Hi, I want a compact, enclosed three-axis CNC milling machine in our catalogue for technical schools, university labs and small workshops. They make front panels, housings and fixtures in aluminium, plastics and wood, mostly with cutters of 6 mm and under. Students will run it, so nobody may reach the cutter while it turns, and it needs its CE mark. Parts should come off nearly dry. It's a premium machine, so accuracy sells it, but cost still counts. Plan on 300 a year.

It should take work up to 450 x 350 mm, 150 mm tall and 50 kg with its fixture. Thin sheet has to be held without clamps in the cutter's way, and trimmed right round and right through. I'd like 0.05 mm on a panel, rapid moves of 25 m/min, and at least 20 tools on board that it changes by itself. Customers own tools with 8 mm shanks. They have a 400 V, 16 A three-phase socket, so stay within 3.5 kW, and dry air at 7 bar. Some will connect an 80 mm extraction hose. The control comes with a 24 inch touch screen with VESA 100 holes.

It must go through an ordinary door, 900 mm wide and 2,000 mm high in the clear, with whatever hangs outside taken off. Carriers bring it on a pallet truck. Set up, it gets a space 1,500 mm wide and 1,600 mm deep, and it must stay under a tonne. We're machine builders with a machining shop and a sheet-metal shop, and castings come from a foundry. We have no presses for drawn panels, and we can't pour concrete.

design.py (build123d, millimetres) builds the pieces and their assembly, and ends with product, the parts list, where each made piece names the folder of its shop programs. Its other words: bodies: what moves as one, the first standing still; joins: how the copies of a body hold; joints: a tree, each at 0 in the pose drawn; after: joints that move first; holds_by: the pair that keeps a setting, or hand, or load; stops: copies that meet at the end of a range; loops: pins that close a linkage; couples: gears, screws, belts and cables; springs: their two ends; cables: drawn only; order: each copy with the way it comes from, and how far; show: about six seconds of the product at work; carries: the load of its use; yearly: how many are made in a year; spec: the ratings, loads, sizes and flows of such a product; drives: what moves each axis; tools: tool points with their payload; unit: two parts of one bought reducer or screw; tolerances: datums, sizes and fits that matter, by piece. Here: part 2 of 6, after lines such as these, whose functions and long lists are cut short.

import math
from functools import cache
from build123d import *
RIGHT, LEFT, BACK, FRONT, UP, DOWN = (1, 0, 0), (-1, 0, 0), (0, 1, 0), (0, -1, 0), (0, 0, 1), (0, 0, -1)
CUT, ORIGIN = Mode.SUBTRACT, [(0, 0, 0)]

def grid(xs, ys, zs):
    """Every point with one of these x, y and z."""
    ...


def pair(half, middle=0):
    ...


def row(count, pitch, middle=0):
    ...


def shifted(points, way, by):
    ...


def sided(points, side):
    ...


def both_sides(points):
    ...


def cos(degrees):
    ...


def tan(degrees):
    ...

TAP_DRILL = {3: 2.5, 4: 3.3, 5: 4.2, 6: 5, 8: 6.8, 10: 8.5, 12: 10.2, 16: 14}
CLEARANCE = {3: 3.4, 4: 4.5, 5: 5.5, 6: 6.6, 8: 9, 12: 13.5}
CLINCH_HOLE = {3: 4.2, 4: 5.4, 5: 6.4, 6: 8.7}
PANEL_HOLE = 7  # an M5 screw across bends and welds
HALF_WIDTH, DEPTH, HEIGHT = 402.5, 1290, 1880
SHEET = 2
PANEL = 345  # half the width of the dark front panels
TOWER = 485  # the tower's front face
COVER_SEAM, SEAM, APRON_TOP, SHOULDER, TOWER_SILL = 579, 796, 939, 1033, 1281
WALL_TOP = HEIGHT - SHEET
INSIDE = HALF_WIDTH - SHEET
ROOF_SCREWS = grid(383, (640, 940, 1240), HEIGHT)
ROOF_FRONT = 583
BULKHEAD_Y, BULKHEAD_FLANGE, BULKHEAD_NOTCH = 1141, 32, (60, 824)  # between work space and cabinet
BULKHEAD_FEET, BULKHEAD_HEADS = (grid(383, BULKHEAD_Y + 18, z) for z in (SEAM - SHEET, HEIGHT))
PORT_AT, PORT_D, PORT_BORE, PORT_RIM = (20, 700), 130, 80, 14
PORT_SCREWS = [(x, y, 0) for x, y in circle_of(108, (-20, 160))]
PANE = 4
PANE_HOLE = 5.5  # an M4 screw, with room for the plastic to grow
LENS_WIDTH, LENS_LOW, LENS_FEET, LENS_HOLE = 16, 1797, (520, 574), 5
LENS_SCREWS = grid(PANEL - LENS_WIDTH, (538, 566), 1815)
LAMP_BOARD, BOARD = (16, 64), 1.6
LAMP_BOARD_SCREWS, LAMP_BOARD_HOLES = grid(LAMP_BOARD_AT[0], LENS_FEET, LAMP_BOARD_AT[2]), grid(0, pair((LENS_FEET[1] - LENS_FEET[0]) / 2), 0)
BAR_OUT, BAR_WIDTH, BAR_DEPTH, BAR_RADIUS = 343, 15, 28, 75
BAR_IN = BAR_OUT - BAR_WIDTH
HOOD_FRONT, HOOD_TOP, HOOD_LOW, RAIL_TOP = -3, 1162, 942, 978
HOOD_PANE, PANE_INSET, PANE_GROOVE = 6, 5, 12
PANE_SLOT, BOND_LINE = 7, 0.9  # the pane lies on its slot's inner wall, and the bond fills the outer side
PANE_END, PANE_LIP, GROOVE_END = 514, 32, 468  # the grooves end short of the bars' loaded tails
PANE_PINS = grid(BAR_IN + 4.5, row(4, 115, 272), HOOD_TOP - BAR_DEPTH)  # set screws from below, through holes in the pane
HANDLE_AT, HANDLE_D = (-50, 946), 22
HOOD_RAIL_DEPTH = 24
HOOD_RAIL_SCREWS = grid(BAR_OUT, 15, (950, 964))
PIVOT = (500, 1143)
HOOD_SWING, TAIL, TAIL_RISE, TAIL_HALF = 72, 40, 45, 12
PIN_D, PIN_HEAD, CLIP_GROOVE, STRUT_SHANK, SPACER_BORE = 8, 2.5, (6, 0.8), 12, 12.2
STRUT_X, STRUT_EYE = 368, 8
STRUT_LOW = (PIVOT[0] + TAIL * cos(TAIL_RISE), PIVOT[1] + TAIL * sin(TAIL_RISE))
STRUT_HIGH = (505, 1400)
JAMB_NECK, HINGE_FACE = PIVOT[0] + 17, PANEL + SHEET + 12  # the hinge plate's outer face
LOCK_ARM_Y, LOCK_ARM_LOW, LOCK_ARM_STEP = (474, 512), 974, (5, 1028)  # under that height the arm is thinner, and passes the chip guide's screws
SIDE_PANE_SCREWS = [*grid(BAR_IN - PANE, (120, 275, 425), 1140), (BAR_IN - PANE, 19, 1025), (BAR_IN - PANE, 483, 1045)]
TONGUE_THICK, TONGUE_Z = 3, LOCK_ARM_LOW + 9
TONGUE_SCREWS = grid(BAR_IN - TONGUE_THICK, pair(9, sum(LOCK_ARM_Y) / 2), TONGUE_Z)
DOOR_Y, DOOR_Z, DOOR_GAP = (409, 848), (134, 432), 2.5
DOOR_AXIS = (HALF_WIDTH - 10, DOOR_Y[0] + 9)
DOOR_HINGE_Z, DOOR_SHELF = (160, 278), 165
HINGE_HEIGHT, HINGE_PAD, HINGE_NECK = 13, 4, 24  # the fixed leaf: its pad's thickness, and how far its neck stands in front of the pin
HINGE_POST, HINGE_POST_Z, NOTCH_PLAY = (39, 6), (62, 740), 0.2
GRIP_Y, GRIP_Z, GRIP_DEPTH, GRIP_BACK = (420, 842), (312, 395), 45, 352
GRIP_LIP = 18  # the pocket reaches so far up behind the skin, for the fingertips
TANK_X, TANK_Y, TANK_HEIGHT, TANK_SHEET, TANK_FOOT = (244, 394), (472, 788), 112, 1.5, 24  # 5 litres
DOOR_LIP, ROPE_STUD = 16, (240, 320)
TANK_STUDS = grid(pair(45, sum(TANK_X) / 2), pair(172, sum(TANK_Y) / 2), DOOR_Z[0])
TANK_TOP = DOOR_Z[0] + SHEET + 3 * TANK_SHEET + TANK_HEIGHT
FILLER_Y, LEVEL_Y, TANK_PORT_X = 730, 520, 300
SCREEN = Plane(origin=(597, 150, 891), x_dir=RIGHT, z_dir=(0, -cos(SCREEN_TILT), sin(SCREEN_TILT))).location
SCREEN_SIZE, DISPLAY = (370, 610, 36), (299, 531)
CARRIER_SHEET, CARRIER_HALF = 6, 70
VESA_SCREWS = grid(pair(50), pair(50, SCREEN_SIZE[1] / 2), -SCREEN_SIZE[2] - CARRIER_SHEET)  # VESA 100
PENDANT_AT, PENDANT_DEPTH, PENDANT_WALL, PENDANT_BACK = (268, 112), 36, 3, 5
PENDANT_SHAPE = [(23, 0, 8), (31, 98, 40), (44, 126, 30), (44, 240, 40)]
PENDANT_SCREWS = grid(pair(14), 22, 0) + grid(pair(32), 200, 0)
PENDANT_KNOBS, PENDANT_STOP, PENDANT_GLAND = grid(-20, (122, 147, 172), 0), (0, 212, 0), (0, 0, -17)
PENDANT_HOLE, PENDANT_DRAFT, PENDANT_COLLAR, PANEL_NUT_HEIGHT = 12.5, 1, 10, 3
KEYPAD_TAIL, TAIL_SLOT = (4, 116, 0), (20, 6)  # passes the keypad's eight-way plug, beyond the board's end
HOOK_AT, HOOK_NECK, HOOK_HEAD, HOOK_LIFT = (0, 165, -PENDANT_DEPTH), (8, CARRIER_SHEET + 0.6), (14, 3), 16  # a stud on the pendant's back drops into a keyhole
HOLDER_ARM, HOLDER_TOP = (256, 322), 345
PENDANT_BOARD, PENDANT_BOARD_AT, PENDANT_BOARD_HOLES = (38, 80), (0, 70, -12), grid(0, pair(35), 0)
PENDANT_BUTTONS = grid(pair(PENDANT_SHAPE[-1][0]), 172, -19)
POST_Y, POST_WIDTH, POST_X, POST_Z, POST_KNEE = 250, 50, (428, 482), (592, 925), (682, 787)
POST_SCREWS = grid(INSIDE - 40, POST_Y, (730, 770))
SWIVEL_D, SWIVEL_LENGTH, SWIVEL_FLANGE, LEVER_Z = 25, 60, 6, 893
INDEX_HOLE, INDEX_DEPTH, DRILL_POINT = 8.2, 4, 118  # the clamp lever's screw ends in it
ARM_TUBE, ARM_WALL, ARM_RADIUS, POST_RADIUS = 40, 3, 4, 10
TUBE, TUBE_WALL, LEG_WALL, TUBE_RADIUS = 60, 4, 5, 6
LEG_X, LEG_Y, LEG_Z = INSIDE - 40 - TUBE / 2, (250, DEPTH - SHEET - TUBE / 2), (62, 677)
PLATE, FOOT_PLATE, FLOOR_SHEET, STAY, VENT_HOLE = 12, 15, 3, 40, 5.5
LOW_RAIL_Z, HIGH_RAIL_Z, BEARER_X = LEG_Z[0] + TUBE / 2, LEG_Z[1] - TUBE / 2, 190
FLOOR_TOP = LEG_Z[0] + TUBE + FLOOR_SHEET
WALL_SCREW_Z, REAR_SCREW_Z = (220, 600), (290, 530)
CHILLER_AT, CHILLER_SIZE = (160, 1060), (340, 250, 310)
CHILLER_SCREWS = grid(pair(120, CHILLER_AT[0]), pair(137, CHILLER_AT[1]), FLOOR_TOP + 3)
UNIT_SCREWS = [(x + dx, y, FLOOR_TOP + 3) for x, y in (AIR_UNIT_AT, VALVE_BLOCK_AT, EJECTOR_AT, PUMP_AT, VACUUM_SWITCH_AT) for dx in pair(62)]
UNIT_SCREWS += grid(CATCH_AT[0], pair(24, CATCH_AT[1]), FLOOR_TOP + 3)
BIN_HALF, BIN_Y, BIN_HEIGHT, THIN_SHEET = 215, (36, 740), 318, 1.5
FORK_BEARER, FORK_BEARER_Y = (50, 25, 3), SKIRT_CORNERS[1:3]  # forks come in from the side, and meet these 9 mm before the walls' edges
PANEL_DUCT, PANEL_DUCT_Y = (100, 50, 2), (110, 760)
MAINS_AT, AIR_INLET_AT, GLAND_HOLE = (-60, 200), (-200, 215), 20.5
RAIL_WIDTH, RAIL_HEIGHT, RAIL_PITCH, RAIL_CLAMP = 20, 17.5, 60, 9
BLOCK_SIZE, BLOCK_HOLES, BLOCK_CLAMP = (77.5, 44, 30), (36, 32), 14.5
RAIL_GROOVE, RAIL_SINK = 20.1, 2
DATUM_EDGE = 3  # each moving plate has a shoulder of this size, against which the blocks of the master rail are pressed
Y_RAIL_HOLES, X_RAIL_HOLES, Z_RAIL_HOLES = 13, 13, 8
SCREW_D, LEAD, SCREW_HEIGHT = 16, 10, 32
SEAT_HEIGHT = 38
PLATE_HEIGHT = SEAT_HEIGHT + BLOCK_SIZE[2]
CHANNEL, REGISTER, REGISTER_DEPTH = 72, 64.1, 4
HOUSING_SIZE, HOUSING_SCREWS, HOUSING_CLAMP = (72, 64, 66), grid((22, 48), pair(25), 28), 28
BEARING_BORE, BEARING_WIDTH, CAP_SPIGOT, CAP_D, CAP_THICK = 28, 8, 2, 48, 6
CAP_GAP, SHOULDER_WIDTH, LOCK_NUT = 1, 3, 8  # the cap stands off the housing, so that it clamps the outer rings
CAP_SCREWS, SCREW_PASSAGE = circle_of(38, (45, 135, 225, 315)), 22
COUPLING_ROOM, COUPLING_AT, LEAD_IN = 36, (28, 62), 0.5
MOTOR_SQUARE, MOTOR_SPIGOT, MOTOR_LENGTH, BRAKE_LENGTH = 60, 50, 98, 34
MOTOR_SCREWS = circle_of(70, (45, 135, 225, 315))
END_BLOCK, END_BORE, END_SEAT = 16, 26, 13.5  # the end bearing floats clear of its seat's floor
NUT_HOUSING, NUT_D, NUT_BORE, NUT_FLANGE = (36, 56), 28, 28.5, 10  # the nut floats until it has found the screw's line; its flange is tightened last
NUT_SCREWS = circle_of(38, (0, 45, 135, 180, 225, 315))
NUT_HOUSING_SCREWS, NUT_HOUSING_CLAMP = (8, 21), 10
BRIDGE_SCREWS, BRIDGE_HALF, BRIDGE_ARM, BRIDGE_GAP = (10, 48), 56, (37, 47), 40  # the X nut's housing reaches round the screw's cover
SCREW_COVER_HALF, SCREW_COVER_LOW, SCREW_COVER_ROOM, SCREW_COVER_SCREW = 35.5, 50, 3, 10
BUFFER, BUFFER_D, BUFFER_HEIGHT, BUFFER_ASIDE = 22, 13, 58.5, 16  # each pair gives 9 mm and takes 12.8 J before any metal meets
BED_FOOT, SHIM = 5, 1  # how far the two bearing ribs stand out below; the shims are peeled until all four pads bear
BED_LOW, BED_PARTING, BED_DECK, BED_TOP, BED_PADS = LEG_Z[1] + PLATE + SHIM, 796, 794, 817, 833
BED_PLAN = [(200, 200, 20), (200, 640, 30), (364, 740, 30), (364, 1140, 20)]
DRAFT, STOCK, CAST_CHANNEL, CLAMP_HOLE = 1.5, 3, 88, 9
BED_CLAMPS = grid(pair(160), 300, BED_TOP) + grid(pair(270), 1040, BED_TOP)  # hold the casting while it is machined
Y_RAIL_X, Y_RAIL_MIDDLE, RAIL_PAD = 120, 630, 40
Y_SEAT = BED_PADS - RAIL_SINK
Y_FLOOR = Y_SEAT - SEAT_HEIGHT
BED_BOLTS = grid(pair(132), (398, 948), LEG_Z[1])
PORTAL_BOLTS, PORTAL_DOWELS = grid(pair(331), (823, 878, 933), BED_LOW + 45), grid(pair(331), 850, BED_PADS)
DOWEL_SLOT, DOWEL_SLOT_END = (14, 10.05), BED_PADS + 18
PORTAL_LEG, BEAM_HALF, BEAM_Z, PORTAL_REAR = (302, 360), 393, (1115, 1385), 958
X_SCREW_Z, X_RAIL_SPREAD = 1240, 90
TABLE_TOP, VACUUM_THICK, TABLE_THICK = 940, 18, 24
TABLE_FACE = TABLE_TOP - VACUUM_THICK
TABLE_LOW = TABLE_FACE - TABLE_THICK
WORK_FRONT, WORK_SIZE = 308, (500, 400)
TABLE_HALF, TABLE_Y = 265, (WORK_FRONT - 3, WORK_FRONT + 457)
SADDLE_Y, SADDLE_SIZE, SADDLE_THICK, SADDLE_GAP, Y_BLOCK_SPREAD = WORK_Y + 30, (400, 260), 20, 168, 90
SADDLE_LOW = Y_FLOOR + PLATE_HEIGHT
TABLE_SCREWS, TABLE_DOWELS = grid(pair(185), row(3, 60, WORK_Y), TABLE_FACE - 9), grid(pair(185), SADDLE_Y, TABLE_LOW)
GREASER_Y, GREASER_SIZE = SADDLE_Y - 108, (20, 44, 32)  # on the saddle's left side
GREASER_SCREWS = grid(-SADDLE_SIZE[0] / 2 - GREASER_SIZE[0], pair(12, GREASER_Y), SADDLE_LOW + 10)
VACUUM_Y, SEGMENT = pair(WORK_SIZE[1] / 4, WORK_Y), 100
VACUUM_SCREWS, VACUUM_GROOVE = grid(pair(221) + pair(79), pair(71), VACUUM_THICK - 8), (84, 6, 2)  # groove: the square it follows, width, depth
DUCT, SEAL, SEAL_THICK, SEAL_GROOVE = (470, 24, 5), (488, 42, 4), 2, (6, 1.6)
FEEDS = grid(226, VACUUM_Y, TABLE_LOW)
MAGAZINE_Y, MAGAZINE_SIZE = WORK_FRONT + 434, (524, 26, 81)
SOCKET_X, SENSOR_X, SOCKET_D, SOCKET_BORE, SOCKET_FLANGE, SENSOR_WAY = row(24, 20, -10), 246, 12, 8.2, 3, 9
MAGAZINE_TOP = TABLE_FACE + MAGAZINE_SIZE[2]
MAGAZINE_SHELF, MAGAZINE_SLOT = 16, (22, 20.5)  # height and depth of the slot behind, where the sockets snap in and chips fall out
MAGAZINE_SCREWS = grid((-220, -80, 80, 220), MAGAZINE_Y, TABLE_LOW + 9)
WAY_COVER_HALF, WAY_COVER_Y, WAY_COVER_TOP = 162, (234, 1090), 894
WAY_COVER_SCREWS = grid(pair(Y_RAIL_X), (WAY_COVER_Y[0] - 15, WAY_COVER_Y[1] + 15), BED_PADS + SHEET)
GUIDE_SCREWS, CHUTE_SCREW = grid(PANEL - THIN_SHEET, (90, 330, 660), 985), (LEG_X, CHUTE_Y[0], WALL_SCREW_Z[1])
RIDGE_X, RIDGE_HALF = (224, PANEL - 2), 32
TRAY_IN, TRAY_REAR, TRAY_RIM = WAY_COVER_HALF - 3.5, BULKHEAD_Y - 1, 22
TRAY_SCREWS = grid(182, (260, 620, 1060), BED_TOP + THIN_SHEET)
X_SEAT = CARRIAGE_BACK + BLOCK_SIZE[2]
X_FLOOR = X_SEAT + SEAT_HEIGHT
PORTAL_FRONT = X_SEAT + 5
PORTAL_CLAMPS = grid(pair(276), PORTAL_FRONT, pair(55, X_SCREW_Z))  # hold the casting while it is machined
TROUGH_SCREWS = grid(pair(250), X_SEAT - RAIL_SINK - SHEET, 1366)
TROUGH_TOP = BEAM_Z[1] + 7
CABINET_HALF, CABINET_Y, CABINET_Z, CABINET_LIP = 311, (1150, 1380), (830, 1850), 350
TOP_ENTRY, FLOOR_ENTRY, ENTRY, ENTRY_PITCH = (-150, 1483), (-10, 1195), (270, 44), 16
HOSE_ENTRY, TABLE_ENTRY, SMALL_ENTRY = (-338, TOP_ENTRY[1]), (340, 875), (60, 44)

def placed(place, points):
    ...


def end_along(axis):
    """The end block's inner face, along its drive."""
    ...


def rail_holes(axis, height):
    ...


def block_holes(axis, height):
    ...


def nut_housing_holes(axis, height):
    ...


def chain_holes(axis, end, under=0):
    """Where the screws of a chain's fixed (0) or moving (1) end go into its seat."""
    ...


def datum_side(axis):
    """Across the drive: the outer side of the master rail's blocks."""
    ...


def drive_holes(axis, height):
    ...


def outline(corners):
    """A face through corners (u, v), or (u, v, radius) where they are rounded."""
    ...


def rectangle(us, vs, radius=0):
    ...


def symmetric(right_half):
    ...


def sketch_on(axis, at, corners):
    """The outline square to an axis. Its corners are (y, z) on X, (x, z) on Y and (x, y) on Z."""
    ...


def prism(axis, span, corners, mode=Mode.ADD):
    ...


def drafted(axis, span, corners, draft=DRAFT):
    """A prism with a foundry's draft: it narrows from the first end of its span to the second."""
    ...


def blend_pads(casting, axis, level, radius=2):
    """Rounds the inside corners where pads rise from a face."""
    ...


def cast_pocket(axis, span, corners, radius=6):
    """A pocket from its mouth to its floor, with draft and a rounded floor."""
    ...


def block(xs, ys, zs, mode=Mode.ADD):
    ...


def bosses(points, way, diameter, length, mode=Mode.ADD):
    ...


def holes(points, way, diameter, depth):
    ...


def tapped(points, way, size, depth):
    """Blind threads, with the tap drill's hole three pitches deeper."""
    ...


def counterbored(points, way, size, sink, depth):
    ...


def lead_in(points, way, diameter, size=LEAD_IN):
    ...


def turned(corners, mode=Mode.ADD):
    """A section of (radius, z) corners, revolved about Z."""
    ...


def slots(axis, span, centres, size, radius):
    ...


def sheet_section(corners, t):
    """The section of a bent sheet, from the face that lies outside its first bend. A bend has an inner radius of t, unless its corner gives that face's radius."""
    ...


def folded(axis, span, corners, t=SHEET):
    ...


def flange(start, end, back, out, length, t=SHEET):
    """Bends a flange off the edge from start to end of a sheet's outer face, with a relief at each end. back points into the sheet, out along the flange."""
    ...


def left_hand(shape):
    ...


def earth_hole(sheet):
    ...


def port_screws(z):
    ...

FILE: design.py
def make_roof():
    with BuildPart() as roof:
        prism("Z", (WALL_TOP, HEIGHT), rectangle(pair(INSIDE), (ROOF_FRONT, DEPTH), 2))
        flange((-PANEL + 22, ROOF_FRONT, HEIGHT), (PANEL - 22, ROOF_FRONT, HEIGHT), BACK, DOWN, 20)
        flange((-CABINET_HALF, DEPTH, HEIGHT), (CABINET_HALF, DEPTH, HEIGHT), FRONT, DOWN, HEIGHT - CABINET_Z[1] - 2)
        holes(both_sides(ROOF_SCREWS + BULKHEAD_HEADS), DOWN, PANEL_HOLE, SHEET)
        holes([(*PORT_AT, HEIGHT)], DOWN, PORT_BORE, SHEET)
        holes(port_screws(HEIGHT), DOWN, CLINCH_HOLE[5], SHEET)
    return roof.part


def make_bulkhead():
    """The back wall of the work space. Its edges get a bead of sealant; the Y motor's leads pass its notch under the way cover."""
    low, top, rear, t = SEAM + SHEET, WALL_TOP - SHEET, BULKHEAD_Y + BULKHEAD_FLANGE, THIN_SHEET
    with BuildPart() as bulkhead:
        folded("X", pair(INSIDE - SHEET), [(rear, low), (BULKHEAD_Y, low), (BULKHEAD_Y, top), (rear, top)], t)
        prism("Y", (BULKHEAD_Y, rear), rectangle(pair(BULKHEAD_NOTCH[0] / 2), (SEAM - 10, BULKHEAD_NOTCH[1]), 6), CUT)
        slots("Y", (BULKHEAD_Y, BULKHEAD_Y + t), [TOP_ENTRY], ENTRY, 12)
        slots("Y", (BULKHEAD_Y, BULKHEAD_Y + t), [HOSE_ENTRY, TABLE_ENTRY], SMALL_ENTRY, 12)
        holes([(x, y, z) for x, y, _ in both_sides(BULKHEAD_FEET) for z in (low, top - t)], UP, CLINCH_HOLE[5], t)
    return bulkhead.part


def make_port_cap():
    """Blanks the roof's opening for dust extraction."""
    with BuildPart() as cap:
        turned([(0, 0), (PORT_D / 2, 0), (PORT_D / 2, PORT_RIM - 1), (PORT_D / 2 - 1, PORT_RIM), (45, PORT_RIM), (45, 19), (44, 20), (0, 20)])
        holes(PORT_SCREWS, UP, CLEARANCE[5], PORT_RIM)
    return cap.part


def make_status_lens():
    foot, rear = LENS_LOW - 6, ROOF_FRONT - 1
    with BuildPart() as lens:
        prism("X", (PANEL - LENS_WIDTH, PANEL), [
            (rear, foot), (rear, HEIGHT + 0.5, 0), (655, HEIGHT + 0.5), (655, HEIGHT + 3), (582, 1917, 20), (520, 1868, 130), (486, LENS_LOW, 4),
            (LENS_FEET[0] - 6, LENS_LOW), (LENS_FEET[0] - 6, foot), (LENS_FEET[0] + 5, foot), (LENS_FEET[0] + 5, LENS_LOW),
            (LENS_FEET[1] - 5, LENS_LOW), (LENS_FEET[1] - 5, foot)])
        holes(LENS_SCREWS, RIGHT, LENS_HOLE, LENS_WIDTH)
        tapped(shifted(LAMP_BOARD_SCREWS, UP, BOARD), UP, 3, 10)
    return lens.part


def make_rear_cover():
    with BuildPart() as cover:
        prism("Y", (DEPTH, DEPTH + SHEET), rectangle(pair(CABINET_LIP), (LEG_Z[0], CABINET_Z[0] - 2), 4))
        holes(grid(pair(LEG_X), DEPTH, REAR_SCREW_Z), BACK, PANEL_HOLE, SHEET)
        holes(grid(pair(LEG_X), DEPTH, WALL_SCREW_Z), BACK, 14, SHEET)
        holes([(x, DEPTH, z) for x, z in (MAINS_AT, AIR_INLET_AT)], BACK, GLAND_HOLE, SHEET)
        slots("Y", (DEPTH, DEPTH + SHEET), [(x, z) for x in row(2, 120, CHILLER_AT[0]) for z in row(10, 28, 294)], (100, 10), 5)
        earth_hole("Rear cover")
    return cover.part


# ---------------------------------------------------------------- Tank door


def make_tank_door():
    with BuildPart() as door:
        prism("X", (INSIDE, HALF_WIDTH), rectangle(DOOR_Y, DOOR_Z, 1))
        flange((HALF_WIDTH, TANK_Y[0] - 26, DOOR_Z[0]), (HALF_WIDTH, TANK_Y[1] + 26, DOOR_Z[0]), UP, LEFT, DOOR_SHELF)
        flange((HALF_WIDTH - DOOR_SHELF, TANK_Y[0] - 26, DOOR_Z[0]), (HALF_WIDTH - DOOR_SHELF, TANK_Y[1] + 26, DOOR_Z[0]), RIGHT, UP, DOOR_LIP)  # the catch's magnet holds this lip
        flange((HALF_WIDTH, TANK_Y[0] - 26, DOOR_Z[1]), (HALF_WIDTH, DOOR_Y[1] - 12, DOOR_Z[1]), DOWN, LEFT, 16)
        prism("X", (INSIDE, HALF_WIDTH), rectangle(GRIP_Y, GRIP_Z, 1), CUT)
        holes(TANK_STUDS, UP, 5, SHEET)
    return door.part


def grip_line():
    roof = GRIP_Z[1] + GRIP_LIP + SHEET
    return [(INSIDE, roof), (HALF_WIDTH - GRIP_DEPTH, roof), (HALF_WIDTH - GRIP_DEPTH, GRIP_BACK), (INSIDE - 1.5, GRIP_Z[0] - 2)]


def make_door_grip():
    with BuildPart() as grip:
        folded("Y", GRIP_Y, grip_line())
    return grip.part


def make_grip_end():
    with BuildPart() as end:
        prism("Y", (0, SHEET), [*grip_line(), (INSIDE, GRIP_Z[0] - 2)])
    return end.part


def make_hinge_post():
    """Stitch-welded on edge inside the wall, and to both hinges. Under the open door's weight its foot leans on the stand's long rail."""
    (depth, thick), rear = HINGE_POST, DOOR_AXIS[1] - HINGE_NECK
    with BuildPart() as post:
        prism("Y", (rear - thick, rear), rectangle((INSIDE - depth, INSIDE), HINGE_POST_Z, 2))
        for z in DOOR_HINGE_Z:
            block((INSIDE - HINGE_PAD - NOTCH_PLAY, INSIDE), (rear - thick, rear), (z - NOTCH_PLAY, z + HINGE_HEIGHT + NOTCH_PLAY), CUT)
    return post.part


def make_tank_body():
    low, top, ends = DOOR_Z[0] + SHEET + 2 * TANK_SHEET, TANK_TOP - TANK_SHEET, (TANK_Y[0] + TANK_SHEET, TANK_Y[1] - TANK_SHEET)
    with BuildPart() as body:
        folded("Y", ends, [(TANK_X[0], top), (TANK_X[0], low), (TANK_X[1], low), (TANK_X[1], top)], TANK_SHEET)
        fillet(body.edges().filter_by(Axis.X).group_by(Axis.Z)[-1], TANK_SHEET)
    return body.part


def make_tank_lid():
    low, top = DOOR_Z[0] + SHEET, TANK_TOP
    with BuildPart() as lid:
        prism("X", TANK_X, sheet_section([(TANK_Y[0] - TANK_FOOT, low), (TANK_Y[0] + TANK_SHEET, low), (TANK_Y[0] + TANK_SHEET, top - TANK_SHEET),
                                          (TANK_Y[1] - TANK_SHEET, top - TANK_SHEET), (TANK_Y[1] - TANK_SHEET, low), (TANK_Y[1] + TANK_FOOT, low)], TANK_SHEET))
        holes(shifted(TANK_STUDS, UP, SHEET), UP, PANEL_HOLE, TANK_SHEET)
        holes([(TANK_PORT_X, FILLER_Y, top)], DOWN, 40, TANK_SHEET)
        holes([(TANK_PORT_X, LEVEL_Y, top)], DOWN, 24, TANK_SHEET)
    return lid.part


# ---------------------------------------------------------------- Hood


def pane_line(end, play=0):
    """The hood pane's outer face, from its slot in the front rail to that end."""
    inset = PANE_INSET - play
    return [(HOOD_FRONT + inset, RAIL_TOP - PANE_GROOVE + 0.5 - 5 * play), (HOOD_FRONT + inset, HOOD_TOP - inset, BAR_RADIUS - inset), (end, HOOD_TOP - inset)]


def bar_outline():
    """Horn for the handle, bow, the arm that the guard lock holds, and the tail that the strut pushes down."""
    (hy, hz), (ty, tz), (arm_front, arm_rear), under, rear = HANDLE_AT, STRUT_LOW, LOCK_ARM_Y, HOOD_TOP - BAR_DEPTH, HOOD_FRONT + BAR_DEPTH
    reach = TAIL_HALF / cos(TAIL_RISE)
    tail = [(arm_rear, tz - (ty + reach - arm_rear), 20), (ty + reach, tz, TAIL_HALF - 0.5), (ty, tz + reach, TAIL_HALF - 0.5), (ty - (tz + reach - HOOD_TOP), HOOD_TOP, 10)]
    return [(rear, HOOD_LOW), (rear, under, BAR_RADIUS - BAR_DEPTH), (arm_front, under, 10), (arm_front, LOCK_ARM_LOW, 4), (arm_rear, LOCK_ARM_LOW, 4), *tail,
            (HOOD_FRONT, HOOD_TOP, BAR_RADIUS), (HOOD_FRONT, RAIL_TOP, 10), (hy - 12, hz + 8, 11), (hy - 12, hz - 14, 11), (HOOD_FRONT - 2, HOOD_LOW, 10)]


def pane_groove():
    return [(*c[:2], c[2] if len(c) > 2 else 3) for c in sheet_section(pane_line(GROOVE_END + 4, BOND_LINE), PANE_SLOT)]


@cache
def make_right_hood_bar():
    with BuildPart() as bar:
        prism("X", (BAR_IN, BAR_OUT), bar_outline())
        prism("X", (BAR_IN, BAR_IN + PANE_GROOVE), pane_groove(), CUT)
        holes(PANE_PINS, UP, 4, BAR_DEPTH - PANE_INSET - 1)
        holes([(BAR_IN, *PIVOT)], RIGHT, PIN_D + 2, BAR_WIDTH)
        holes([(BAR_IN, *STRUT_LOW)], RIGHT, STRUT_SHANK, BAR_WIDTH)
        block((BAR_OUT - LOCK_ARM_STEP[0], BAR_OUT), LOCK_ARM_Y, (LOCK_ARM_LOW, LOCK_ARM_STEP[1]), CUT)
        holes(shifted(TONGUE_SCREWS, RIGHT, TONGUE_THICK), RIGHT, 5, BAR_WIDTH)
        tapped(shifted(SIDE_PANE_SCREWS, RIGHT, PANE), RIGHT, 4, 9)
        counterbored(HOOD_RAIL_SCREWS, LEFT, 5, 6, BAR_WIDTH)
        counterbored([(BAR_OUT, *HANDLE_AT)], LEFT, 6, 7, BAR_WIDTH)
    return bar.part


def make_left_hood_bar():
    return left_hand(make_right_hood_bar())


def make_hood_pane():
    """Bonded into bars and rail with elastic polyurethane, and pinned to the bars as well. The lip stiffens its rear edge."""
    half, top = BAR_IN + PANE_GROOVE - 1, HOOD_TOP - PANE_INSET
    with BuildPart() as pane:
        folded("X", pair(half), [*pane_line(PANE_END), (PANE_END, top - PANE_LIP)], HOOD_PANE)
        for side in (1, -1):
            prism("Z", (top - PANE_LIP, top), sided(rectangle((BAR_IN - PANE, half + 9), (GROOVE_END, PANE_END + 9), 4), side), CUT)
        holes(both_sides(PANE_PINS), UP, 5, BAR_DEPTH)
    return pane.part


def hood_rail_section():
    slot, rear = (HOOD_FRONT + PANE_INSET - BOND_LINE, HOOD_FRONT + PANE_INSET - BOND_LINE + PANE_SLOT), HOOD_FRONT + HOOD_RAIL_DEPTH
    return [(HOOD_FRONT, HOOD_LOW), (rear, HOOD_LOW), (rear, RAIL_TOP - 6), (rear - 6, RAIL_TOP), (slot[1], RAIL_TOP), (slot[1], RAIL_TOP - PANE_GROOVE),
            (slot[0], RAIL_TOP - PANE_GROOVE), (slot[0], RAIL_TOP), (HOOD_FRONT, RAIL_TOP)]


def make_hood_rail():
    with BuildPart() as rail:
        prism("X", pair(BAR_IN), hood_rail_section())
        for side, way in ((1, LEFT), (-1, RIGHT)):
            tapped([(side * BAR_IN, y, z) for _, y, z in HOOD_RAIL_SCREWS], way, 5, 13)
    return rail.part


def make_handle():
    with BuildPart() as handle:
        bosses([(-BAR_IN, 0, 0)], RIGHT, HANDLE_D, 2 * BAR_IN)
        for side, way in ((1, LEFT), (-1, RIGHT)):
            tapped([(side * BAR_IN, 0, 0)], way, 6, 15)
    return handle.part


def make_side_pane():
    top, front = HOOD_TOP - PANE_INSET - HOOD_PANE - 2, HOOD_FRONT + PANE_INSET + HOOD_PANE + 2
    with BuildPart() as pane:
        prism("X", (0, PANE), [(front, 1000, 3), (PIVOT[0] - 8, 1000, 6), (PIVOT[0] - 8, top, 3), (front, top, BAR_RADIUS + HOOD_FRONT - front)])
        holes([(0, y, z) for _, y, z in SIDE_PANE_SCREWS], RIGHT, PANE_HOLE, PANE)
    return pane.part


def clip_end(grip):
    """A pin's end with its groove for a DIN 6799 clip of size 6."""
    r, (root, width) = PIN_D / 2 - 0.025, CLIP_GROOVE
    return [(r, grip), (root / 2, grip), (root / 2, grip + width), (r, grip + width), (r, grip + 2.5), (r - 0.5, grip + 3), (0, grip + 3)]


PIVOT_GRIP = HINGE_FACE - BAR_IN + 0.3
STRUT_SEAT = STRUT_X - STRUT_EYE / 2
STRUT_GRIP = STRUT_SEAT + STRUT_EYE - BAR_IN + 0.3
STUD_GRIP = STRUT_GRIP + BAR_IN - HINGE_FACE


def make_pivot_pin():
    with BuildPart() as pin:
        turned([(0, -PIN_HEAD), (6, -PIN_HEAD), (6, 0), (PIN_D / 2 - 0.025, 0), *clip_end(PIVOT_GRIP)])
    return pin.part


def make_strut_pin():
    r, seat = STRUT_SHANK / 2 - 0.025, STRUT_SEAT - BAR_IN - 0.3
    with BuildPart() as pin:
        turned([(0, -PIN_HEAD), (7.5, -PIN_HEAD), (7.5, 0), (r, 0), (r, seat - 0.5), (r - 0.5, seat), (PIN_D / 2 - 0.025, seat), *clip_end(STRUT_GRIP)])
    return pin.part


def make_hinge_plate():
    """Joins the hood's pivot and the strut's stud, so that the strut's force stays out of the jamb's sheet."""
    with BuildPart() as plate:
        prism("X", (0, PLATE), rectangle((TOWER + 4, JAMB_NECK), (PIVOT[1] - 16, STRUT_HIGH[1] + 16), 6))
        holes([(0, *PIVOT)], RIGHT, PIN_D, PLATE)
        holes([(0, *STRUT_HIGH)], RIGHT, STRUT_SHANK, PLATE)
    return plate.part


def make_strut_stud():
    r, seat = STRUT_SHANK / 2 - 0.05, STRUT_SEAT - HINGE_FACE
    with BuildPart() as stud:
        turned([(0, 2 - PLATE), (r - 0.5, 2 - PLATE), (r, 2.5 - PLATE), (r, 0), (8, 0), (8, seat), (PIN_D / 2 - 0.025, seat), *clip_end(STUD_GRIP)])
    return stud.part


def make_strut_spacer():
    with BuildPart() as spacer:
        turned(rectangle((SPACER_BORE / 2, 8), (0, STRUT_SEAT - BAR_OUT)))
    return spacer.part


# ---------------------------------------------------------------- Terminal

POST_AXIS = (sum(POST_X) / 2, POST_Y)
ARM_X = (POST_AXIS[0] - 24, SCREEN.position.X - CARRIER_HALF)
INDEX_AT = (SWIVEL_D / 2, 0, LEVER_Z - POST_Z[1])
ARM_Z = POST_Z[1] + SWIVEL_FLANGE + ARM_TUBE / 2


def make_terminal_post():
    with BuildPart() as post:
        prism("Y", pair(POST_WIDTH / 2, POST_Y), [(HALF_WIDTH, POST_Z[0]), (449, POST_Z[0]), (POST_X[1], POST_KNEE[0]), (POST_X[1], POST_Z[1]), (POST_X[0], POST_Z[1]),
                                                  (POST_X[0], POST_KNEE[1], 10), (HALF_WIDTH, POST_KNEE[1])])
        fillet([e for e in post.edges().filter_by(Axis.Z) if e.center().X > POST_X[1] - 1], POST_RADIUS)
        holes([(*POST_AXIS, POST_Z[1])], DOWN, SWIVEL_D, SWIVEL_LENGTH + 4)
        holes([(POST_X[1], POST_Y, LEVER_Z)], LEFT, 8, 20)
        tapped([(HALF_WIDTH, y, z) for _, y, z in POST_SCREWS], RIGHT, 8, 21)
    return post.part


def make_swivel_pin():
    """The clamp lever locks it; with the lever out, the terminal lifts off for transport."""
    r = SWIVEL_D / 2 - 0.03
    with BuildPart() as pin:
        turned([(0, -SWIVEL_LENGTH), (r - 1, -SWIVEL_LENGTH), (r, 1 - SWIVEL_LENGTH), (r, 0), (16, 0), (16, SWIVEL_FLANGE), (0, SWIVEL_FLANGE)])
        holes([INDEX_AT], LEFT, INDEX_HOLE, INDEX_DEPTH)
        with Locations(Plane(shifted([INDEX_AT], LEFT, INDEX_DEPTH)[0], z_dir=LEFT)):
            Cone(INDEX_HOLE / 2, 0, INDEX_HOLE / 2 / tan(DRILL_POINT / 2), align=(Align.CENTER, Align.CENTER, Align.MIN), mode=CUT)
    return pin.part


def tube(length, size=TUBE, wall=TUBE_WALL, radius=TUBE_RADIUS):
    """Square tube along X, about its middle."""
    prism("X", pair(length / 2), rectangle(pair(size / 2), pair(size / 2), radius))
    prism("X", pair(length / 2), rectangle(pair(size / 2 - wall), pair(size / 2 - wall), radius - wall), CUT)


def make_terminal_arm():
    with BuildPart() as arm:
        tube(ARM_X[1] - ARM_X[0], ARM_TUBE, ARM_WALL, ARM_RADIUS)
    return arm.part


def make_terminal_carrier():
    """Takes the screen on its VESA holes, and reaches out beside it as the pendant's holder: a shelf, a keyhole, and a tongue behind the stop button."""
    face, back, t = -SCREEN_SIZE[2], -SCREEN_SIZE[2] - CARRIER_SHEET, CARRIER_SHEET
    x, low, (under, over), hook = PENDANT_AT[0], PENDANT_AT[1] - CARRIER_SHEET - 0.1, HOLDER_ARM, PENDANT_AT[1] + HOOK_AT[1]
    with BuildPart() as carrier:
        prism("Z", (back, face), [(-CARRIER_HALF, 55), (CARRIER_HALF, 55), (CARRIER_HALF, under, 5), (x - 30, under, 5), (x - 30, low), (x + 52, low), (x + 52, over, 6),
                                  (x + 12, over, 5), (x + 12, HOLDER_TOP, 12), (x - 24, HOLDER_TOP, 12), (x - 24, over, 5), (CARRIER_HALF, over, 5), (CARRIER_HALF, 372, 6), (-CARRIER_HALF, 372, 6)])
        for side, inward in ((1, LEFT), (-1, RIGHT)):
            flange((side * CARRIER_HALF, 55, face), (side * CARRIER_HALF, 230, face), inward, DOWN, 68, t)
        flange((x - 30, low, back), (x + 52, low, back), BACK, UP, 46, t)
        prism("Y", (low, low + t), rectangle(pair(10, x), (face + 9, 30), 8), CUT)  # for the pendant's gland
        prism("Z", (back, face), rectangle(pair(HOOK_NECK[0] / 2 + 0.5, x), (hook - HOOK_NECK[0], hook + HOOK_LIFT), 4), CUT)
        holes([(x, hook + HOOK_LIFT, back)], UP, HOOK_HEAD[0] + 3, t)
        holes(VESA_SCREWS, UP, CLEARANCE[4], t)
    return carrier.part


def pendant_face(inset=0):
    """The pendant's outline at its back, where it is widest."""
    face = outline(symmetric(PENDANT_SHAPE))
    return offset(face, -inset, mode=Mode.PRIVATE).face() if inset else face


def pendant_form(inset=0):
    """The shell as one solid, or the room inside it."""
    depth = PENDANT_DEPTH - PENDANT_BACK
    with BuildPart() as form:
        extrude(Pos(0, 0, -depth) * pendant_face(inset), amount=depth - inset, dir=UP, taper=PENDANT_DRAFT)
        fillet(form.edges().group_by(Axis.Z)[-1], PENDANT_WALL + 1 - inset)
    return form.part


def pendant_moulding():
    depth = PENDANT_DEPTH - PENDANT_BACK
    with BuildPart() as shell:
        add(pendant_form())
        add(pendant_form(PENDANT_WALL), mode=CUT)
        for points in (shifted(PENDANT_SCREWS, DOWN, depth), placed(Pos(PENDANT_BOARD_AT), PENDANT_BOARD_HOLES)):
            height = -points[0][2] - PENDANT_WALL
            with Locations(*points):
                Cone(3, 3.3, height, align=(Align.CENTER, Align.CENTER, Align.MIN))
                Cone(1.2, 1.1, min(height, 14), align=(Align.CENTER, Align.CENTER, Align.MIN), mode=CUT)
        slots("Z", (-PENDANT_WALL, 0), [KEYPAD_TAIL[:2]], TAIL_SLOT, 1)
    return shell.part


def make_pendant_shell():
    with BuildPart() as shell:
        add(pendant_moulding())
        holes([*PENDANT_KNOBS, PENDANT_STOP], DOWN, PENDANT_HOLE, PENDANT_WALL)
        holes(PENDANT_BUTTONS[:1], RIGHT, PENDANT_HOLE, 2 * PENDANT_SHAPE[-1][0])
        holes([PENDANT_GLAND], BACK, PENDANT_HOLE, 2 * PENDANT_WALL)
    return shell.part


BACK_INSET, BACK_CHAMFER = 2, 4  # together they clear the bend of the holder
BACK_HOLE, BACK_RECESS = 3.3, (6.5, 2.8)


def make_pendant_back():
    with BuildPart() as back:
        extrude(pendant_face(BACK_INSET), amount=PENDANT_BACK, dir=UP)
        chamfer(back.edges().group_by(Axis.Z)[0], BACK_CHAMFER)
        holes(PENDANT_SCREWS, UP, *BACK_RECESS)
        holes(PENDANT_SCREWS, UP, BACK_HOLE, PENDANT_BACK)
        holes([(*HOOK_AT[:2], 0)], UP, CLEARANCE[4], PENDANT_BACK)
    return back.part


def make_pendant_hook():
    (neck, length), (head, thick) = HOOK_NECK, HOOK_HEAD
    with BuildPart() as hook:
        turned([(0, -length - thick), (head / 2, -length - thick), (head / 2, -length - 0.8), (head / 2 - 0.8, -length), (neck / 2, -length), (neck / 2, 0), (0, 0)])
        holes(ORIGIN, DOWN, 4, length + thick)
    return hook.part


# ---------------------------------------------------------------- Stand

LEG_MIDDLE = sum(LEG_Z) / 2
LEG_THREADS = [(z - LEG_MIDDLE, TUBE / 2, 0) for z in WALL_SCREW_Z + REAR_SCREW_Z]
LEG_BACK_THREAD = [(CHUTE_SCREW[2] - LEG_MIDDLE, -TUBE / 2, 0)]
RAIL_VENT = [(0, 0, -TUBE / 2)]
STAY_Z = (560, 785)


def make_leg():
    with BuildPart() as leg:
        tube(LEG_Z[1] - LEG_Z[0], wall=LEG_WALL)
        holes(LEG_THREADS, FRONT, 5, LEG_WALL)
        holes(LEG_BACK_THREAD, BACK, 5, LEG_WALL)
    return leg.part


def stand_rail(length):
    with BuildPart() as rail:
        tube(length)
        holes(RAIL_VENT, UP, VENT_HOLE, TUBE_WALL)  # vents the hollow while it is welded
    return rail.part


def make_long_rail():
    return stand_rail(LEG_Y[1] - LEG_Y[0] - TUBE)


def make_cross_rail():
    return stand_rail(2 * LEG_X - TUBE)


def flat_tube(span, size):
    """Rectangular tube along Y, about its axis."""
    width, height, wall = size
    with BuildPart() as part:
        prism("Y", span, rectangle(pair(width / 2), pair(height / 2), 2 * wall))
        prism("Y", span, rectangle(pair(width / 2 - wall), pair(height / 2 - wall), wall), CUT)
    return part.part


def make_fork_bearer():
    return flat_tube(FORK_BEARER_Y, FORK_BEARER)


def make_panel_duct():
    """Carries the control strip's leads and hoses over the bin."""
    return flat_tube(PANEL_DUCT_Y, PANEL_DUCT)


def make_leg_ridge():
    """A roof over the front leg and its cross rail, so that no chips lie there."""
    with BuildPart() as ridge:
        folded("X", pair((RIDGE_X[1] - RIDGE_X[0]) / 2), [(-RIDGE_HALF, 0), (0, RIDGE_HALF), (RIDGE_HALF, 0)])
    return ridge.part


def make_foot_plate():
    with BuildPart() as plate:
        prism("Z", (0, FOOT_PLATE), rectangle(pair(TUBE / 2), pair(TUBE / 2), TUBE_RADIUS))
        holes([(0, 0, 0)], UP, 16, FOOT_PLATE)
    return plate.part


def make_bed_pad():
    """From its bolt hole outward, across the bearer."""
    with BuildPart() as pad:
        prism("Z", (0, PLATE), rectangle((-24, BEARER_X - BED_BOLTS[-1][0] + 16), pair(40), 6))
        holes([(0, 0, 0)], UP, 15, PLATE)
    return pad.part


def make_terminal_stay():
    with BuildPart() as stay:
        block((INSIDE - STAY, INSIDE), pair(STAY / 2, POST_Y), STAY_Z)
        holes(POST_SCREWS, RIGHT, CLEARANCE[8], STAY)
    return stay.part


def make_floor_plate():
    """Its front edge backs the lower cover against a kick."""
    inner, (front, rear) = LEG_X - TUBE / 2 - 3, LEG_Y
    with BuildPart() as floor:
        prism("Z", (FLOOR_TOP - FLOOR_SHEET, FLOOR_TOP), symmetric([
            (PANEL - 3, 6, 6), (PANEL - 3, front - 35, 3), (inner, front - 35, 3), (inner, front + 35, 3), (LEG_X, front + 35, 3),
            (LEG_X, rear - 35, 3), (inner, rear - 35, 3), (inner, rear, 3)]))
        holes(shifted(CHILLER_SCREWS + UNIT_SCREWS, DOWN, 3), DOWN, CLINCH_HOLE[5], FLOOR_SHEET)
        holes([(*ROPE_STUD, FLOOR_TOP)], DOWN, 5, FLOOR_SHEET)
        earth_hole("Floor plate")
    return floor.part


# ---------------------------------------------------------------- Bed and portal


@cache
def bed_casting(stock):
    rim, deck, rear = BED_LOW + BED_FOOT - 1, BED_DECK, BED_PLAN[-1][1]
    bays = [(220, 382), (414, 562), (578, 752), (768, 932), (964, 1120)]
    pads = [rectangle(pair(RAIL_PAD / 2, Y_RAIL_X), (206, 1120), 8), rectangle((PORTAL_LEG[0] - 6, PORTAL_LEG[1] + 1), (PORTAL_FRONT - 6, PORTAL_REAR + 6), 8)]
    pockets = [*[rectangle((68, 180), bay, 14) for bay in bays[:2] + bays[3:]], rectangle((196, 304), bays[3], 14), rectangle((196, 344), bays[4], 14),
               [(68, 578, 14), (180, 578, 14), (180, 652, 14), (296, 722, 14), (296, 752, 14), (68, 752, 14)]]
    with BuildPart() as bed:
        drafted("Z", (BED_PARTING, BED_TOP), symmetric(BED_PLAN))
        drafted("Z", (BED_PARTING, BED_LOW + BED_FOOT), symmetric(BED_PLAN))
        for _, y, _ in BED_BOLTS[:2]:
            drafted("Z", (BED_LOW + BED_FOOT, BED_LOW - stock), rectangle(pair(BEARER_X), pair(14, y), 8), 3)
        for side in (1, -1):
            for pad in pads:
                drafted("Z", (BED_TOP, BED_PADS + stock), sided(pad, side), 3)
        blend_pads(bed, "Z", BED_TOP)
        cast_pocket("Z", (BED_PADS, Y_FLOOR + REGISTER_DEPTH), rectangle(pair(CAST_CHANNEL / 2), (305, rear + 30), 14))
        for bay in bays:
            cast_pocket("Z", (rim, Y_FLOOR - 28), rectangle(pair(52), bay, 14))
        for side in (1, -1):
            for pocket in pockets:
                cast_pocket("Z", (rim, deck), sided(pocket, side))
    return bed.part


Y_GROOVE = pair(Y_RAIL_HOLES * RAIL_PITCH / 2, Y_RAIL_MIDDLE)
Y_REGISTER = (325, 1075)

def make_bed():
    with BuildPart() as bed:
        add(bed_casting(0))
        prism("Z", (Y_FLOOR, Y_FLOOR + 10), rectangle(pair(REGISTER / 2), Y_REGISTER, 10), CUT)
        for x in pair(Y_RAIL_X):
            prism("Z", (Y_SEAT, BED_PADS), rectangle(pair(RAIL_GROOVE / 2, x), Y_GROOVE, 7), CUT)
        tapped(rail_holes("Y", SEAT_HEIGHT), DOWN, 5, 13)
        tapped(drive_holes("Y", 0), DOWN, 6, 14)
        tapped(shifted(WAY_COVER_SCREWS, DOWN, SHEET) + shifted(both_sides(TRAY_SCREWS), DOWN, THIN_SHEET), DOWN, 5, 10)
        tapped(chain_holes("Y", 0, THIN_SHEET), DOWN, 4, 8)
        holes(PORTAL_DOWELS, DOWN, 10, 20)
        holes(BED_CLAMPS, DOWN, CLAMP_HOLE, BED_TOP - BED_DECK + 1)
        counterbored([(x, y, BED_LOW) for x, y, _ in PORTAL_BOLTS], UP, 12, PORTAL_BOLTS[0][2] - BED_LOW, BED_PADS - BED_LOW)
        tapped(shifted(BED_BOLTS, UP, PLATE + SHIM), UP, 12, 22)
    return bed.part


@cache
def portal_casting(stock):
    (inner, outer), (low, top), foot = PORTAL_LEG, BEAM_Z, BED_PADS - 2 * STOCK
    arch = symmetric([(inner, low, 24), (inner, foot), (outer, foot), (outer, low - 30, 12), (BEAM_HALF, low, 8), (BEAM_HALF, top, 10)])
    bays = [pair(84, x) for x in row(4, 184)]
    with BuildPart() as portal:
        drafted("Y", (X_FLOOR, PORTAL_FRONT), arch)
        drafted("Y", (X_FLOOR, PORTAL_REAR), arch)
        for pad in (pair(RAIL_PAD / 2, X_SCREW_Z - X_RAIL_SPREAD), (X_SCREW_Z + X_RAIL_SPREAD - RAIL_PAD / 2, top - 5)):
            drafted("Y", (PORTAL_FRONT, X_SEAT - RAIL_SINK - stock), rectangle(pair(BEAM_HALF - 3), pad, 5), 3)
        blend_pads(portal, "Y", PORTAL_FRONT)
        cast_pocket("Y", (X_SEAT - 8, X_FLOOR - REGISTER_DEPTH), rectangle(pair(BEAM_HALF + 30), pair(CAST_CHANNEL / 2, X_SCREW_Z), 14))
        for bay in bays:
            cast_pocket("Y", (PORTAL_REAR + 1, X_FLOOR + 26), rectangle(bay, (low + 19, top - 19), 14))
            for strip in ((low + 29, X_SCREW_Z - 62), (X_SCREW_Z + 62, top - 29)):
                cast_pocket("Y", (X_FLOOR + 27, X_FLOOR + 2), rectangle((bay[0] + 11, bay[1] - 11), strip, 12))
        if not stock:
            block(pair(BEAM_HALF), (0, DEPTH), (foot - 1, BED_PADS), CUT)
    return portal.part


def make_portal():
    with BuildPart() as portal:
        add(portal_casting(0))
        block(pair(BEAM_HALF + 1), (X_FLOOR - 10, X_FLOOR), pair(REGISTER / 2, X_SCREW_Z), CUT)
        for z in pair(X_RAIL_SPREAD, X_SCREW_Z):
            block(pair(BEAM_HALF), (X_SEAT - RAIL_SINK, X_SEAT), pair(RAIL_GROOVE / 2, z), CUT)
        tapped(rail_holes("X", SEAT_HEIGHT), BACK, 5, 13)
        tapped(drive_holes("X", 0), BACK, 6, 14)
        tapped(shifted(TROUGH_SCREWS, BACK, SHEET), BACK, 5, 10)
        tapped([(x, y, BED_PADS) for x, y, _ in PORTAL_BOLTS], UP, 12, 26)
        holes(PORTAL_DOWELS[:1], UP, 10, 22)
        slots("Z", (BED_PADS, DOWEL_SLOT_END), [PORTAL_DOWELS[1][:2]], DOWEL_SLOT, 4.5)
        holes(PORTAL_CLAMPS, BACK, CLAMP_HOLE, X_FLOOR - PORTAL_FRONT + 27)
    return portal.part


def make_cable_trough():
    face = X_SEAT - RAIL_SINK - SHEET
    with BuildPart() as trough:
        folded("X", pair(310), [(face, TROUGH_SCREWS[0][2] - 10), (face, TROUGH_TOP), (PORTAL_REAR, TROUGH_TOP), (PORTAL_REAR, TROUGH_TOP + 20)])
        holes(TROUGH_SCREWS, BACK, PANEL_HOLE, SHEET)
        holes(chain_holes("X", 0), DOWN, CLINCH_HOLE[4], SHEET)
    return trough.part


# ---------------------------------------------------------------- Screw drive


def across(u, points):
    """Points of a hole circle about the screw, at u along it."""
    return [(u, v, SCREW_HEIGHT + w) for v, w in points]


COUPLING_WINDOW, WINDOW_FLOOR = rectangle((COUPLING_AT[0] - 8, COUPLING_AT[1]), pair(11), 6), SCREW_HEIGHT + 10
BUFFER_STUDS = grid(0, pair(BUFFER_ASIDE), BUFFER_HEIGHT)
COVER_THREADS = grid((SCREW_COVER_SCREW, -END_BLOCK / 2), 0, HOUSING_SIZE[2])  # on the housing, and on the end block


def make_drive_housing():
    (length, width, height), start, end = HOUSING_SIZE, across(0, [(0, 0)]), across(HOUSING_SIZE[0], [(0, 0)])
    seat = CAP_SPIGOT + 2 * BEARING_WIDTH
    with BuildPart() as housing:
        block((0, length), pair(width / 2), (0, height))
        holes(start, RIGHT, BEARING_BORE, seat)
        holes(start, RIGHT, SCREW_PASSAGE, length)
        holes(end, LEFT, COUPLING_ROOM, length - seat - SHOULDER_WIDTH)
        holes(end, LEFT, MOTOR_SPIGOT, 4)
        lead_in(start, RIGHT, BEARING_BORE)
        lead_in(end, LEFT, MOTOR_SPIGOT)
        prism("Z", (WINDOW_FLOOR, height), COUPLING_WINDOW, CUT)  # reaches the screws of coupling and lock nut
        tapped(across(0, CAP_SCREWS) + BUFFER_STUDS, RIGHT, 4, 8)
        tapped(COVER_THREADS[:1], DOWN, 4, 10)
        tapped(across(length, MOTOR_SCREWS), LEFT, 5, 11)
        counterbored([(u, v, height) for u, v, _ in HOUSING_SCREWS], DOWN, 6, height - HOUSING_CLAMP, height)
    return housing.part


def make_bearing_cap():
    r = BEARING_BORE / 2 - 0.03
    with BuildPart() as cap:
        turned([(SCREW_PASSAGE / 2, -CAP_THICK), (CAP_D / 2, -CAP_THICK), (CAP_D / 2, -CAP_GAP), (r, -CAP_GAP), (r, CAP_SPIGOT - 0.4), (r - 0.4, CAP_SPIGOT), (SCREW_PASSAGE / 2, CAP_SPIGOT)])
        holes([(x, y, 0) for x, y in CAP_SCREWS], DOWN, CLEARANCE[4], CAP_THICK)
    return cap.part


def make_end_block():
    _, width, height = HOUSING_SIZE
    with BuildPart() as end:
        block((-END_BLOCK, 0), pair(width / 2), (0, height))
        holes(across(0, [(0, 0)]), LEFT, END_BORE, END_SEAT)
        holes(across(0, [(0, 0)]), LEFT, SCREW_PASSAGE, END_BLOCK)
        lead_in(across(0, [(0, 0)]), LEFT, END_BORE)
        tapped(BUFFER_STUDS, LEFT, 4, 8)
        tapped(COVER_THREADS[1:], DOWN, 4, 10)
        counterbored(grid(-END_BLOCK / 2, pair(HOUSING_SCREWS[1][1]), height), DOWN, 6, height - HOUSING_CLAMP, height)
    return end.part


def nut_carrier(upper_half, screws):
    length, width = NUT_HOUSING
    with BuildPart() as housing:
        prism("X", pair(length / 2), symmetric([(width / 2 - 8, 10), (width / 2, 18), *upper_half]))
        holes(across(-length / 2, [(0, 0)]), RIGHT, NUT_BORE, length)
        lead_in(across(-length / 2, [(0, 0)]), RIGHT, NUT_BORE)
        tapped(across(-length / 2, NUT_SCREWS), RIGHT, 5, 12)
        tapped(grid(pair(screws[0]), pair(screws[1]), PLATE_HEIGHT), DOWN, 5, 12)
    return housing.part


def make_nut_housing():
    return nut_carrier([(NUT_HOUSING[1] / 2, PLATE_HEIGHT)], NUT_HOUSING_SCREWS)


def make_nut_bridge():
    """The X nut's housing: its two arms pass under the edges of the screw's cover."""
    half, (under, over) = NUT_HOUSING[1] / 2, BRIDGE_ARM
    return nut_carrier([(half, under, 5.5), (BRIDGE_HALF, under), (BRIDGE_HALF, PLATE_HEIGHT), (BRIDGE_GAP, PLATE_HEIGHT), (BRIDGE_GAP, over, 5.5), (half, over, 5.5),
                        (half, HOUSING_SIZE[2] - 1.5)], BRIDGE_SCREWS)


def screw_cover_screws():
    return shifted([COVER_THREADS[0], *shifted(COVER_THREADS[1:], RIGHT, end_along("X"))], UP, THIN_SHEET)


def make_screw_cover():
    """Over the X screw, its bearings and the coupling's window. The X rails stay bare, behind their blocks' wipers."""
    half, top = SCREW_COVER_HALF, HOUSING_SIZE[2] + THIN_SHEET
    with BuildPart() as cover:
        folded("X", (end_along("X") - END_BLOCK, HOUSING_SIZE[0]), [(-half, SCREW_COVER_LOW), (-half, top), (half, top), (half, SCREW_COVER_LOW)], THIN_SHEET)
        holes(screw_cover_screws(), DOWN, 5.5, THIN_SHEET)
    return cover.part


def screwed_to_guides(axis, way, thickness):
    """Counterbored holes through a moving plate, for its four blocks and its nut housing."""
    counterbored(block_holes(axis, PLATE_HEIGHT + thickness), way, 5, thickness - BLOCK_CLAMP, thickness)
    counterbored(nut_housing_holes(axis, PLATE_HEIGHT + thickness), way, 5, thickness - NUT_HOUSING_CLAMP, thickness)


# ---------------------------------------------------------------- Table


def make_saddle():
    ys = pair(SADDLE_SIZE[1] / 2, SADDLE_Y)
    with BuildPart() as saddle:
        prism("Z", (SADDLE_LOW, TABLE_LOW), rectangle(pair(SADDLE_SIZE[0] / 2), ys, 4))
        block(pair(SADDLE_GAP), ys, (SADDLE_LOW + SADDLE_THICK, TABLE_LOW), CUT)  # the way cover passes here
        block((-datum_side("Y") - DATUM_EDGE, -datum_side("Y")), ys, (SADDLE_LOW - DATUM_EDGE, SADDLE_LOW))
        screwed_to_guides("Y", DOWN, SADDLE_THICK)
        tapped(shifted(GREASER_SCREWS, RIGHT, GREASER_SIZE[0]), RIGHT, 5, 12)
        tapped([(x, y, TABLE_LOW) for x, y, _ in TABLE_SCREWS], DOWN, 6, 12)
        holes(TABLE_DOWELS, DOWN, 6, 10)
    return saddle.part


def vacuum_screws(z):
    return [(x, middle + y, z) for middle in VACUUM_Y for x, y, _ in VACUUM_SCREWS]


def seal_line(more=0, y=0):
    return rectangle(pair(SEAL[0] / 2 + more), pair(SEAL[1] / 2 + more, y), 12 + more)


def seal_frame(width, y, span, mode):
    """A frame of that width along the line of the duct's seal."""
    extrude(sketch_on("Z", span[0], seal_line(width / 2, y)) - sketch_on("Z", span[0], seal_line(-width / 2, y)), amount=span[1] - span[0], dir=UP, mode=mode)


def make_table():
    with BuildPart() as table:
        prism("Z", (TABLE_LOW, TABLE_FACE), rectangle(pair(TABLE_HALF), TABLE_Y, 4))
        for y in VACUUM_Y:
            prism("Z", (TABLE_FACE - DUCT[2], TABLE_FACE), rectangle(pair(DUCT[0] / 2), pair(DUCT[1] / 2, y), 8), CUT)
            seal_frame(SEAL_GROOVE[0], y, (TABLE_FACE - SEAL_GROOVE[1], TABLE_FACE), CUT)
        holes(FEEDS, UP, 8, TABLE_THICK)
        tapped(chain_holes("Y", 1), UP, 4, 9)
        tapped(vacuum_screws(TABLE_FACE), DOWN, 6, 12)
        counterbored([(x, y, TABLE_FACE) for x, y, _ in TABLE_SCREWS], DOWN, 6, TABLE_FACE - TABLE_SCREWS[0][2], TABLE_THICK)
        counterbored([(x, y, TABLE_LOW) for x, y, _ in MAGAZINE_SCREWS], UP, 6, MAGAZINE_SCREWS[0][2] - TABLE_LOW, TABLE_THICK)
        holes(TABLE_DOWELS, UP, 6, TABLE_THICK)
        holes([(SENSOR_X, MAGAZINE_Y, TABLE_LOW)], UP, SENSOR_WAY, TABLE_THICK)
    return table.part


def make_duct_seal():
    with BuildPart() as seal:
        seal_frame(SEAL[2], 0, (0, SEAL_THICK), Mode.ADD)
    return seal.part


SEGMENTS = [(x, y) for x in row(5, SEGMENT) for y in row(2, SEGMENT)]
VACUUM_PORTS = grid(row(5, SEGMENT), pair((SEGMENT - VACUUM_GROOVE[0]) / 2), 0)


def make_vacuum_plate():
    """Ten segments, each a grid of grooves with its own port; a hollow screw in the port, turned down onto the duct's floor, shuts a segment off."""
    square, width, depth = VACUUM_GROOVE
    island = square / 2 - width
    with BuildPart() as plate:
        prism("Z", (0, VACUUM_THICK), rectangle(pair(WORK_SIZE[0] / 2), pair(WORK_SIZE[1] / 4 - 0.2), 2))
        slots("Z", (VACUUM_THICK - depth, VACUUM_THICK), SEGMENTS, (square + width, square + width), width / 2)
        with Locations(*[(x + dx, y + dy, VACUUM_THICK - depth / 2) for x, y in SEGMENTS for dx in pair(square / 4) for dy in pair(square / 4)]):
            Box(island, island, depth)
        holes(VACUUM_PORTS, UP, 6, VACUUM_THICK - depth)
        counterbored([(x, y, VACUUM_THICK) for x, y, _ in VACUUM_SCREWS], DOWN, 6, VACUUM_THICK - VACUUM_SCREWS[0][2], VACUUM_THICK)
    return plate.part


SLOT_FLOOR = MAGAZINE_Y + MAGAZINE_SIZE[1] / 2 - MAGAZINE_SLOT[1]
SOCKET_NECK, SOCKET_BARB = (SOCKET_D - 0.04, MAGAZINE_SHELF + 0.2), 0.32
SOCKET_SLIT, SOCKET_SLIT_ROOT, SOCKET_SLIT_ANGLES = 2.5, 9 - SOCKET_NECK[1], (45, 135)


def make_magazine():
    (length, width, _), under = MAGAZINE_SIZE, MAGAZINE_TOP - MAGAZINE_SHELF
    with BuildPart() as magazine:
        block(pair(length / 2), pair(width / 2, MAGAZINE_Y), (TABLE_FACE, MAGAZINE_TOP))
        prism("Y", (SLOT_FLOOR, MAGAZINE_Y + width / 2), rectangle((SOCKET_X[0] - 14, SOCKET_X[-1] + 14), (under - MAGAZINE_SLOT[0], under), 7), CUT)
        holes(grid(SOCKET_X, MAGAZINE_Y, MAGAZINE_TOP), DOWN, SOCKET_D, MAGAZINE_SHELF)
        holes([(SENSOR_X, MAGAZINE_Y, MAGAZINE_TOP)], DOWN, 12, 14)
        holes([(SENSOR_X, MAGAZINE_Y, MAGAZINE_TOP)], DOWN, TAP_DRILL[12], MAGAZINE_SIZE[2])
        tapped([(x, y, TABLE_FACE) for x, y, _ in MAGAZINE_SCREWS], UP, 6, 12)
    return magazine.part


def make_tool_socket():
    """Two crossed slits leave four fingers, whose barbs snap under the magazine's shelf."""
    r, neck, barb = SOCKET_NECK[0] / 2, -SOCKET_NECK[1], SOCKET_D / 2 + SOCKET_BARB
    with BuildPart() as socket:
        turned([(SOCKET_BORE / 2, neck - 3), (r - 0.5, neck - 3), (barb, neck - 0.5), (barb, neck), (r, neck), (r, 0), (8, 0), (8, SOCKET_FLANGE), (SOCKET_BORE / 2, SOCKET_FLANGE)])
        for angle in SOCKET_SLIT_ANGLES:
            extrude(Pos(0, 0, SOCKET_SLIT_ROOT) * Rot(0, 0, angle) * outline(rectangle(pair(SOCKET_D), pair(SOCKET_SLIT / 2))), amount=MAGAZINE_SHELF, dir=DOWN, mode=CUT)
    return socket.part


def make_way_cover():
    (front, rear), foot = WAY_COVER_Y, BED_PADS
    with BuildPart() as cover:
        folded("X", pair(WAY_COVER_HALF - 5), [(front - 26, foot), (front + SHEET, foot), (front + SHEET, WAY_COVER_TOP - SHEET),
                                               (rear - SHEET, WAY_COVER_TOP - SHEET), (rear - SHEET, foot), (TRAY_REAR, foot)])
        for side, inward in ((1, LEFT), (-1, RIGHT)):
            flange((side * WAY_COVER_HALF, front + 10, WAY_COVER_TOP), (side * WAY_COVER_HALF, rear - 10, WAY_COVER_TOP), inward, DOWN, 11)
        holes(WAY_COVER_SCREWS, DOWN, PANEL_HOLE, SHEET)
    return cover.part
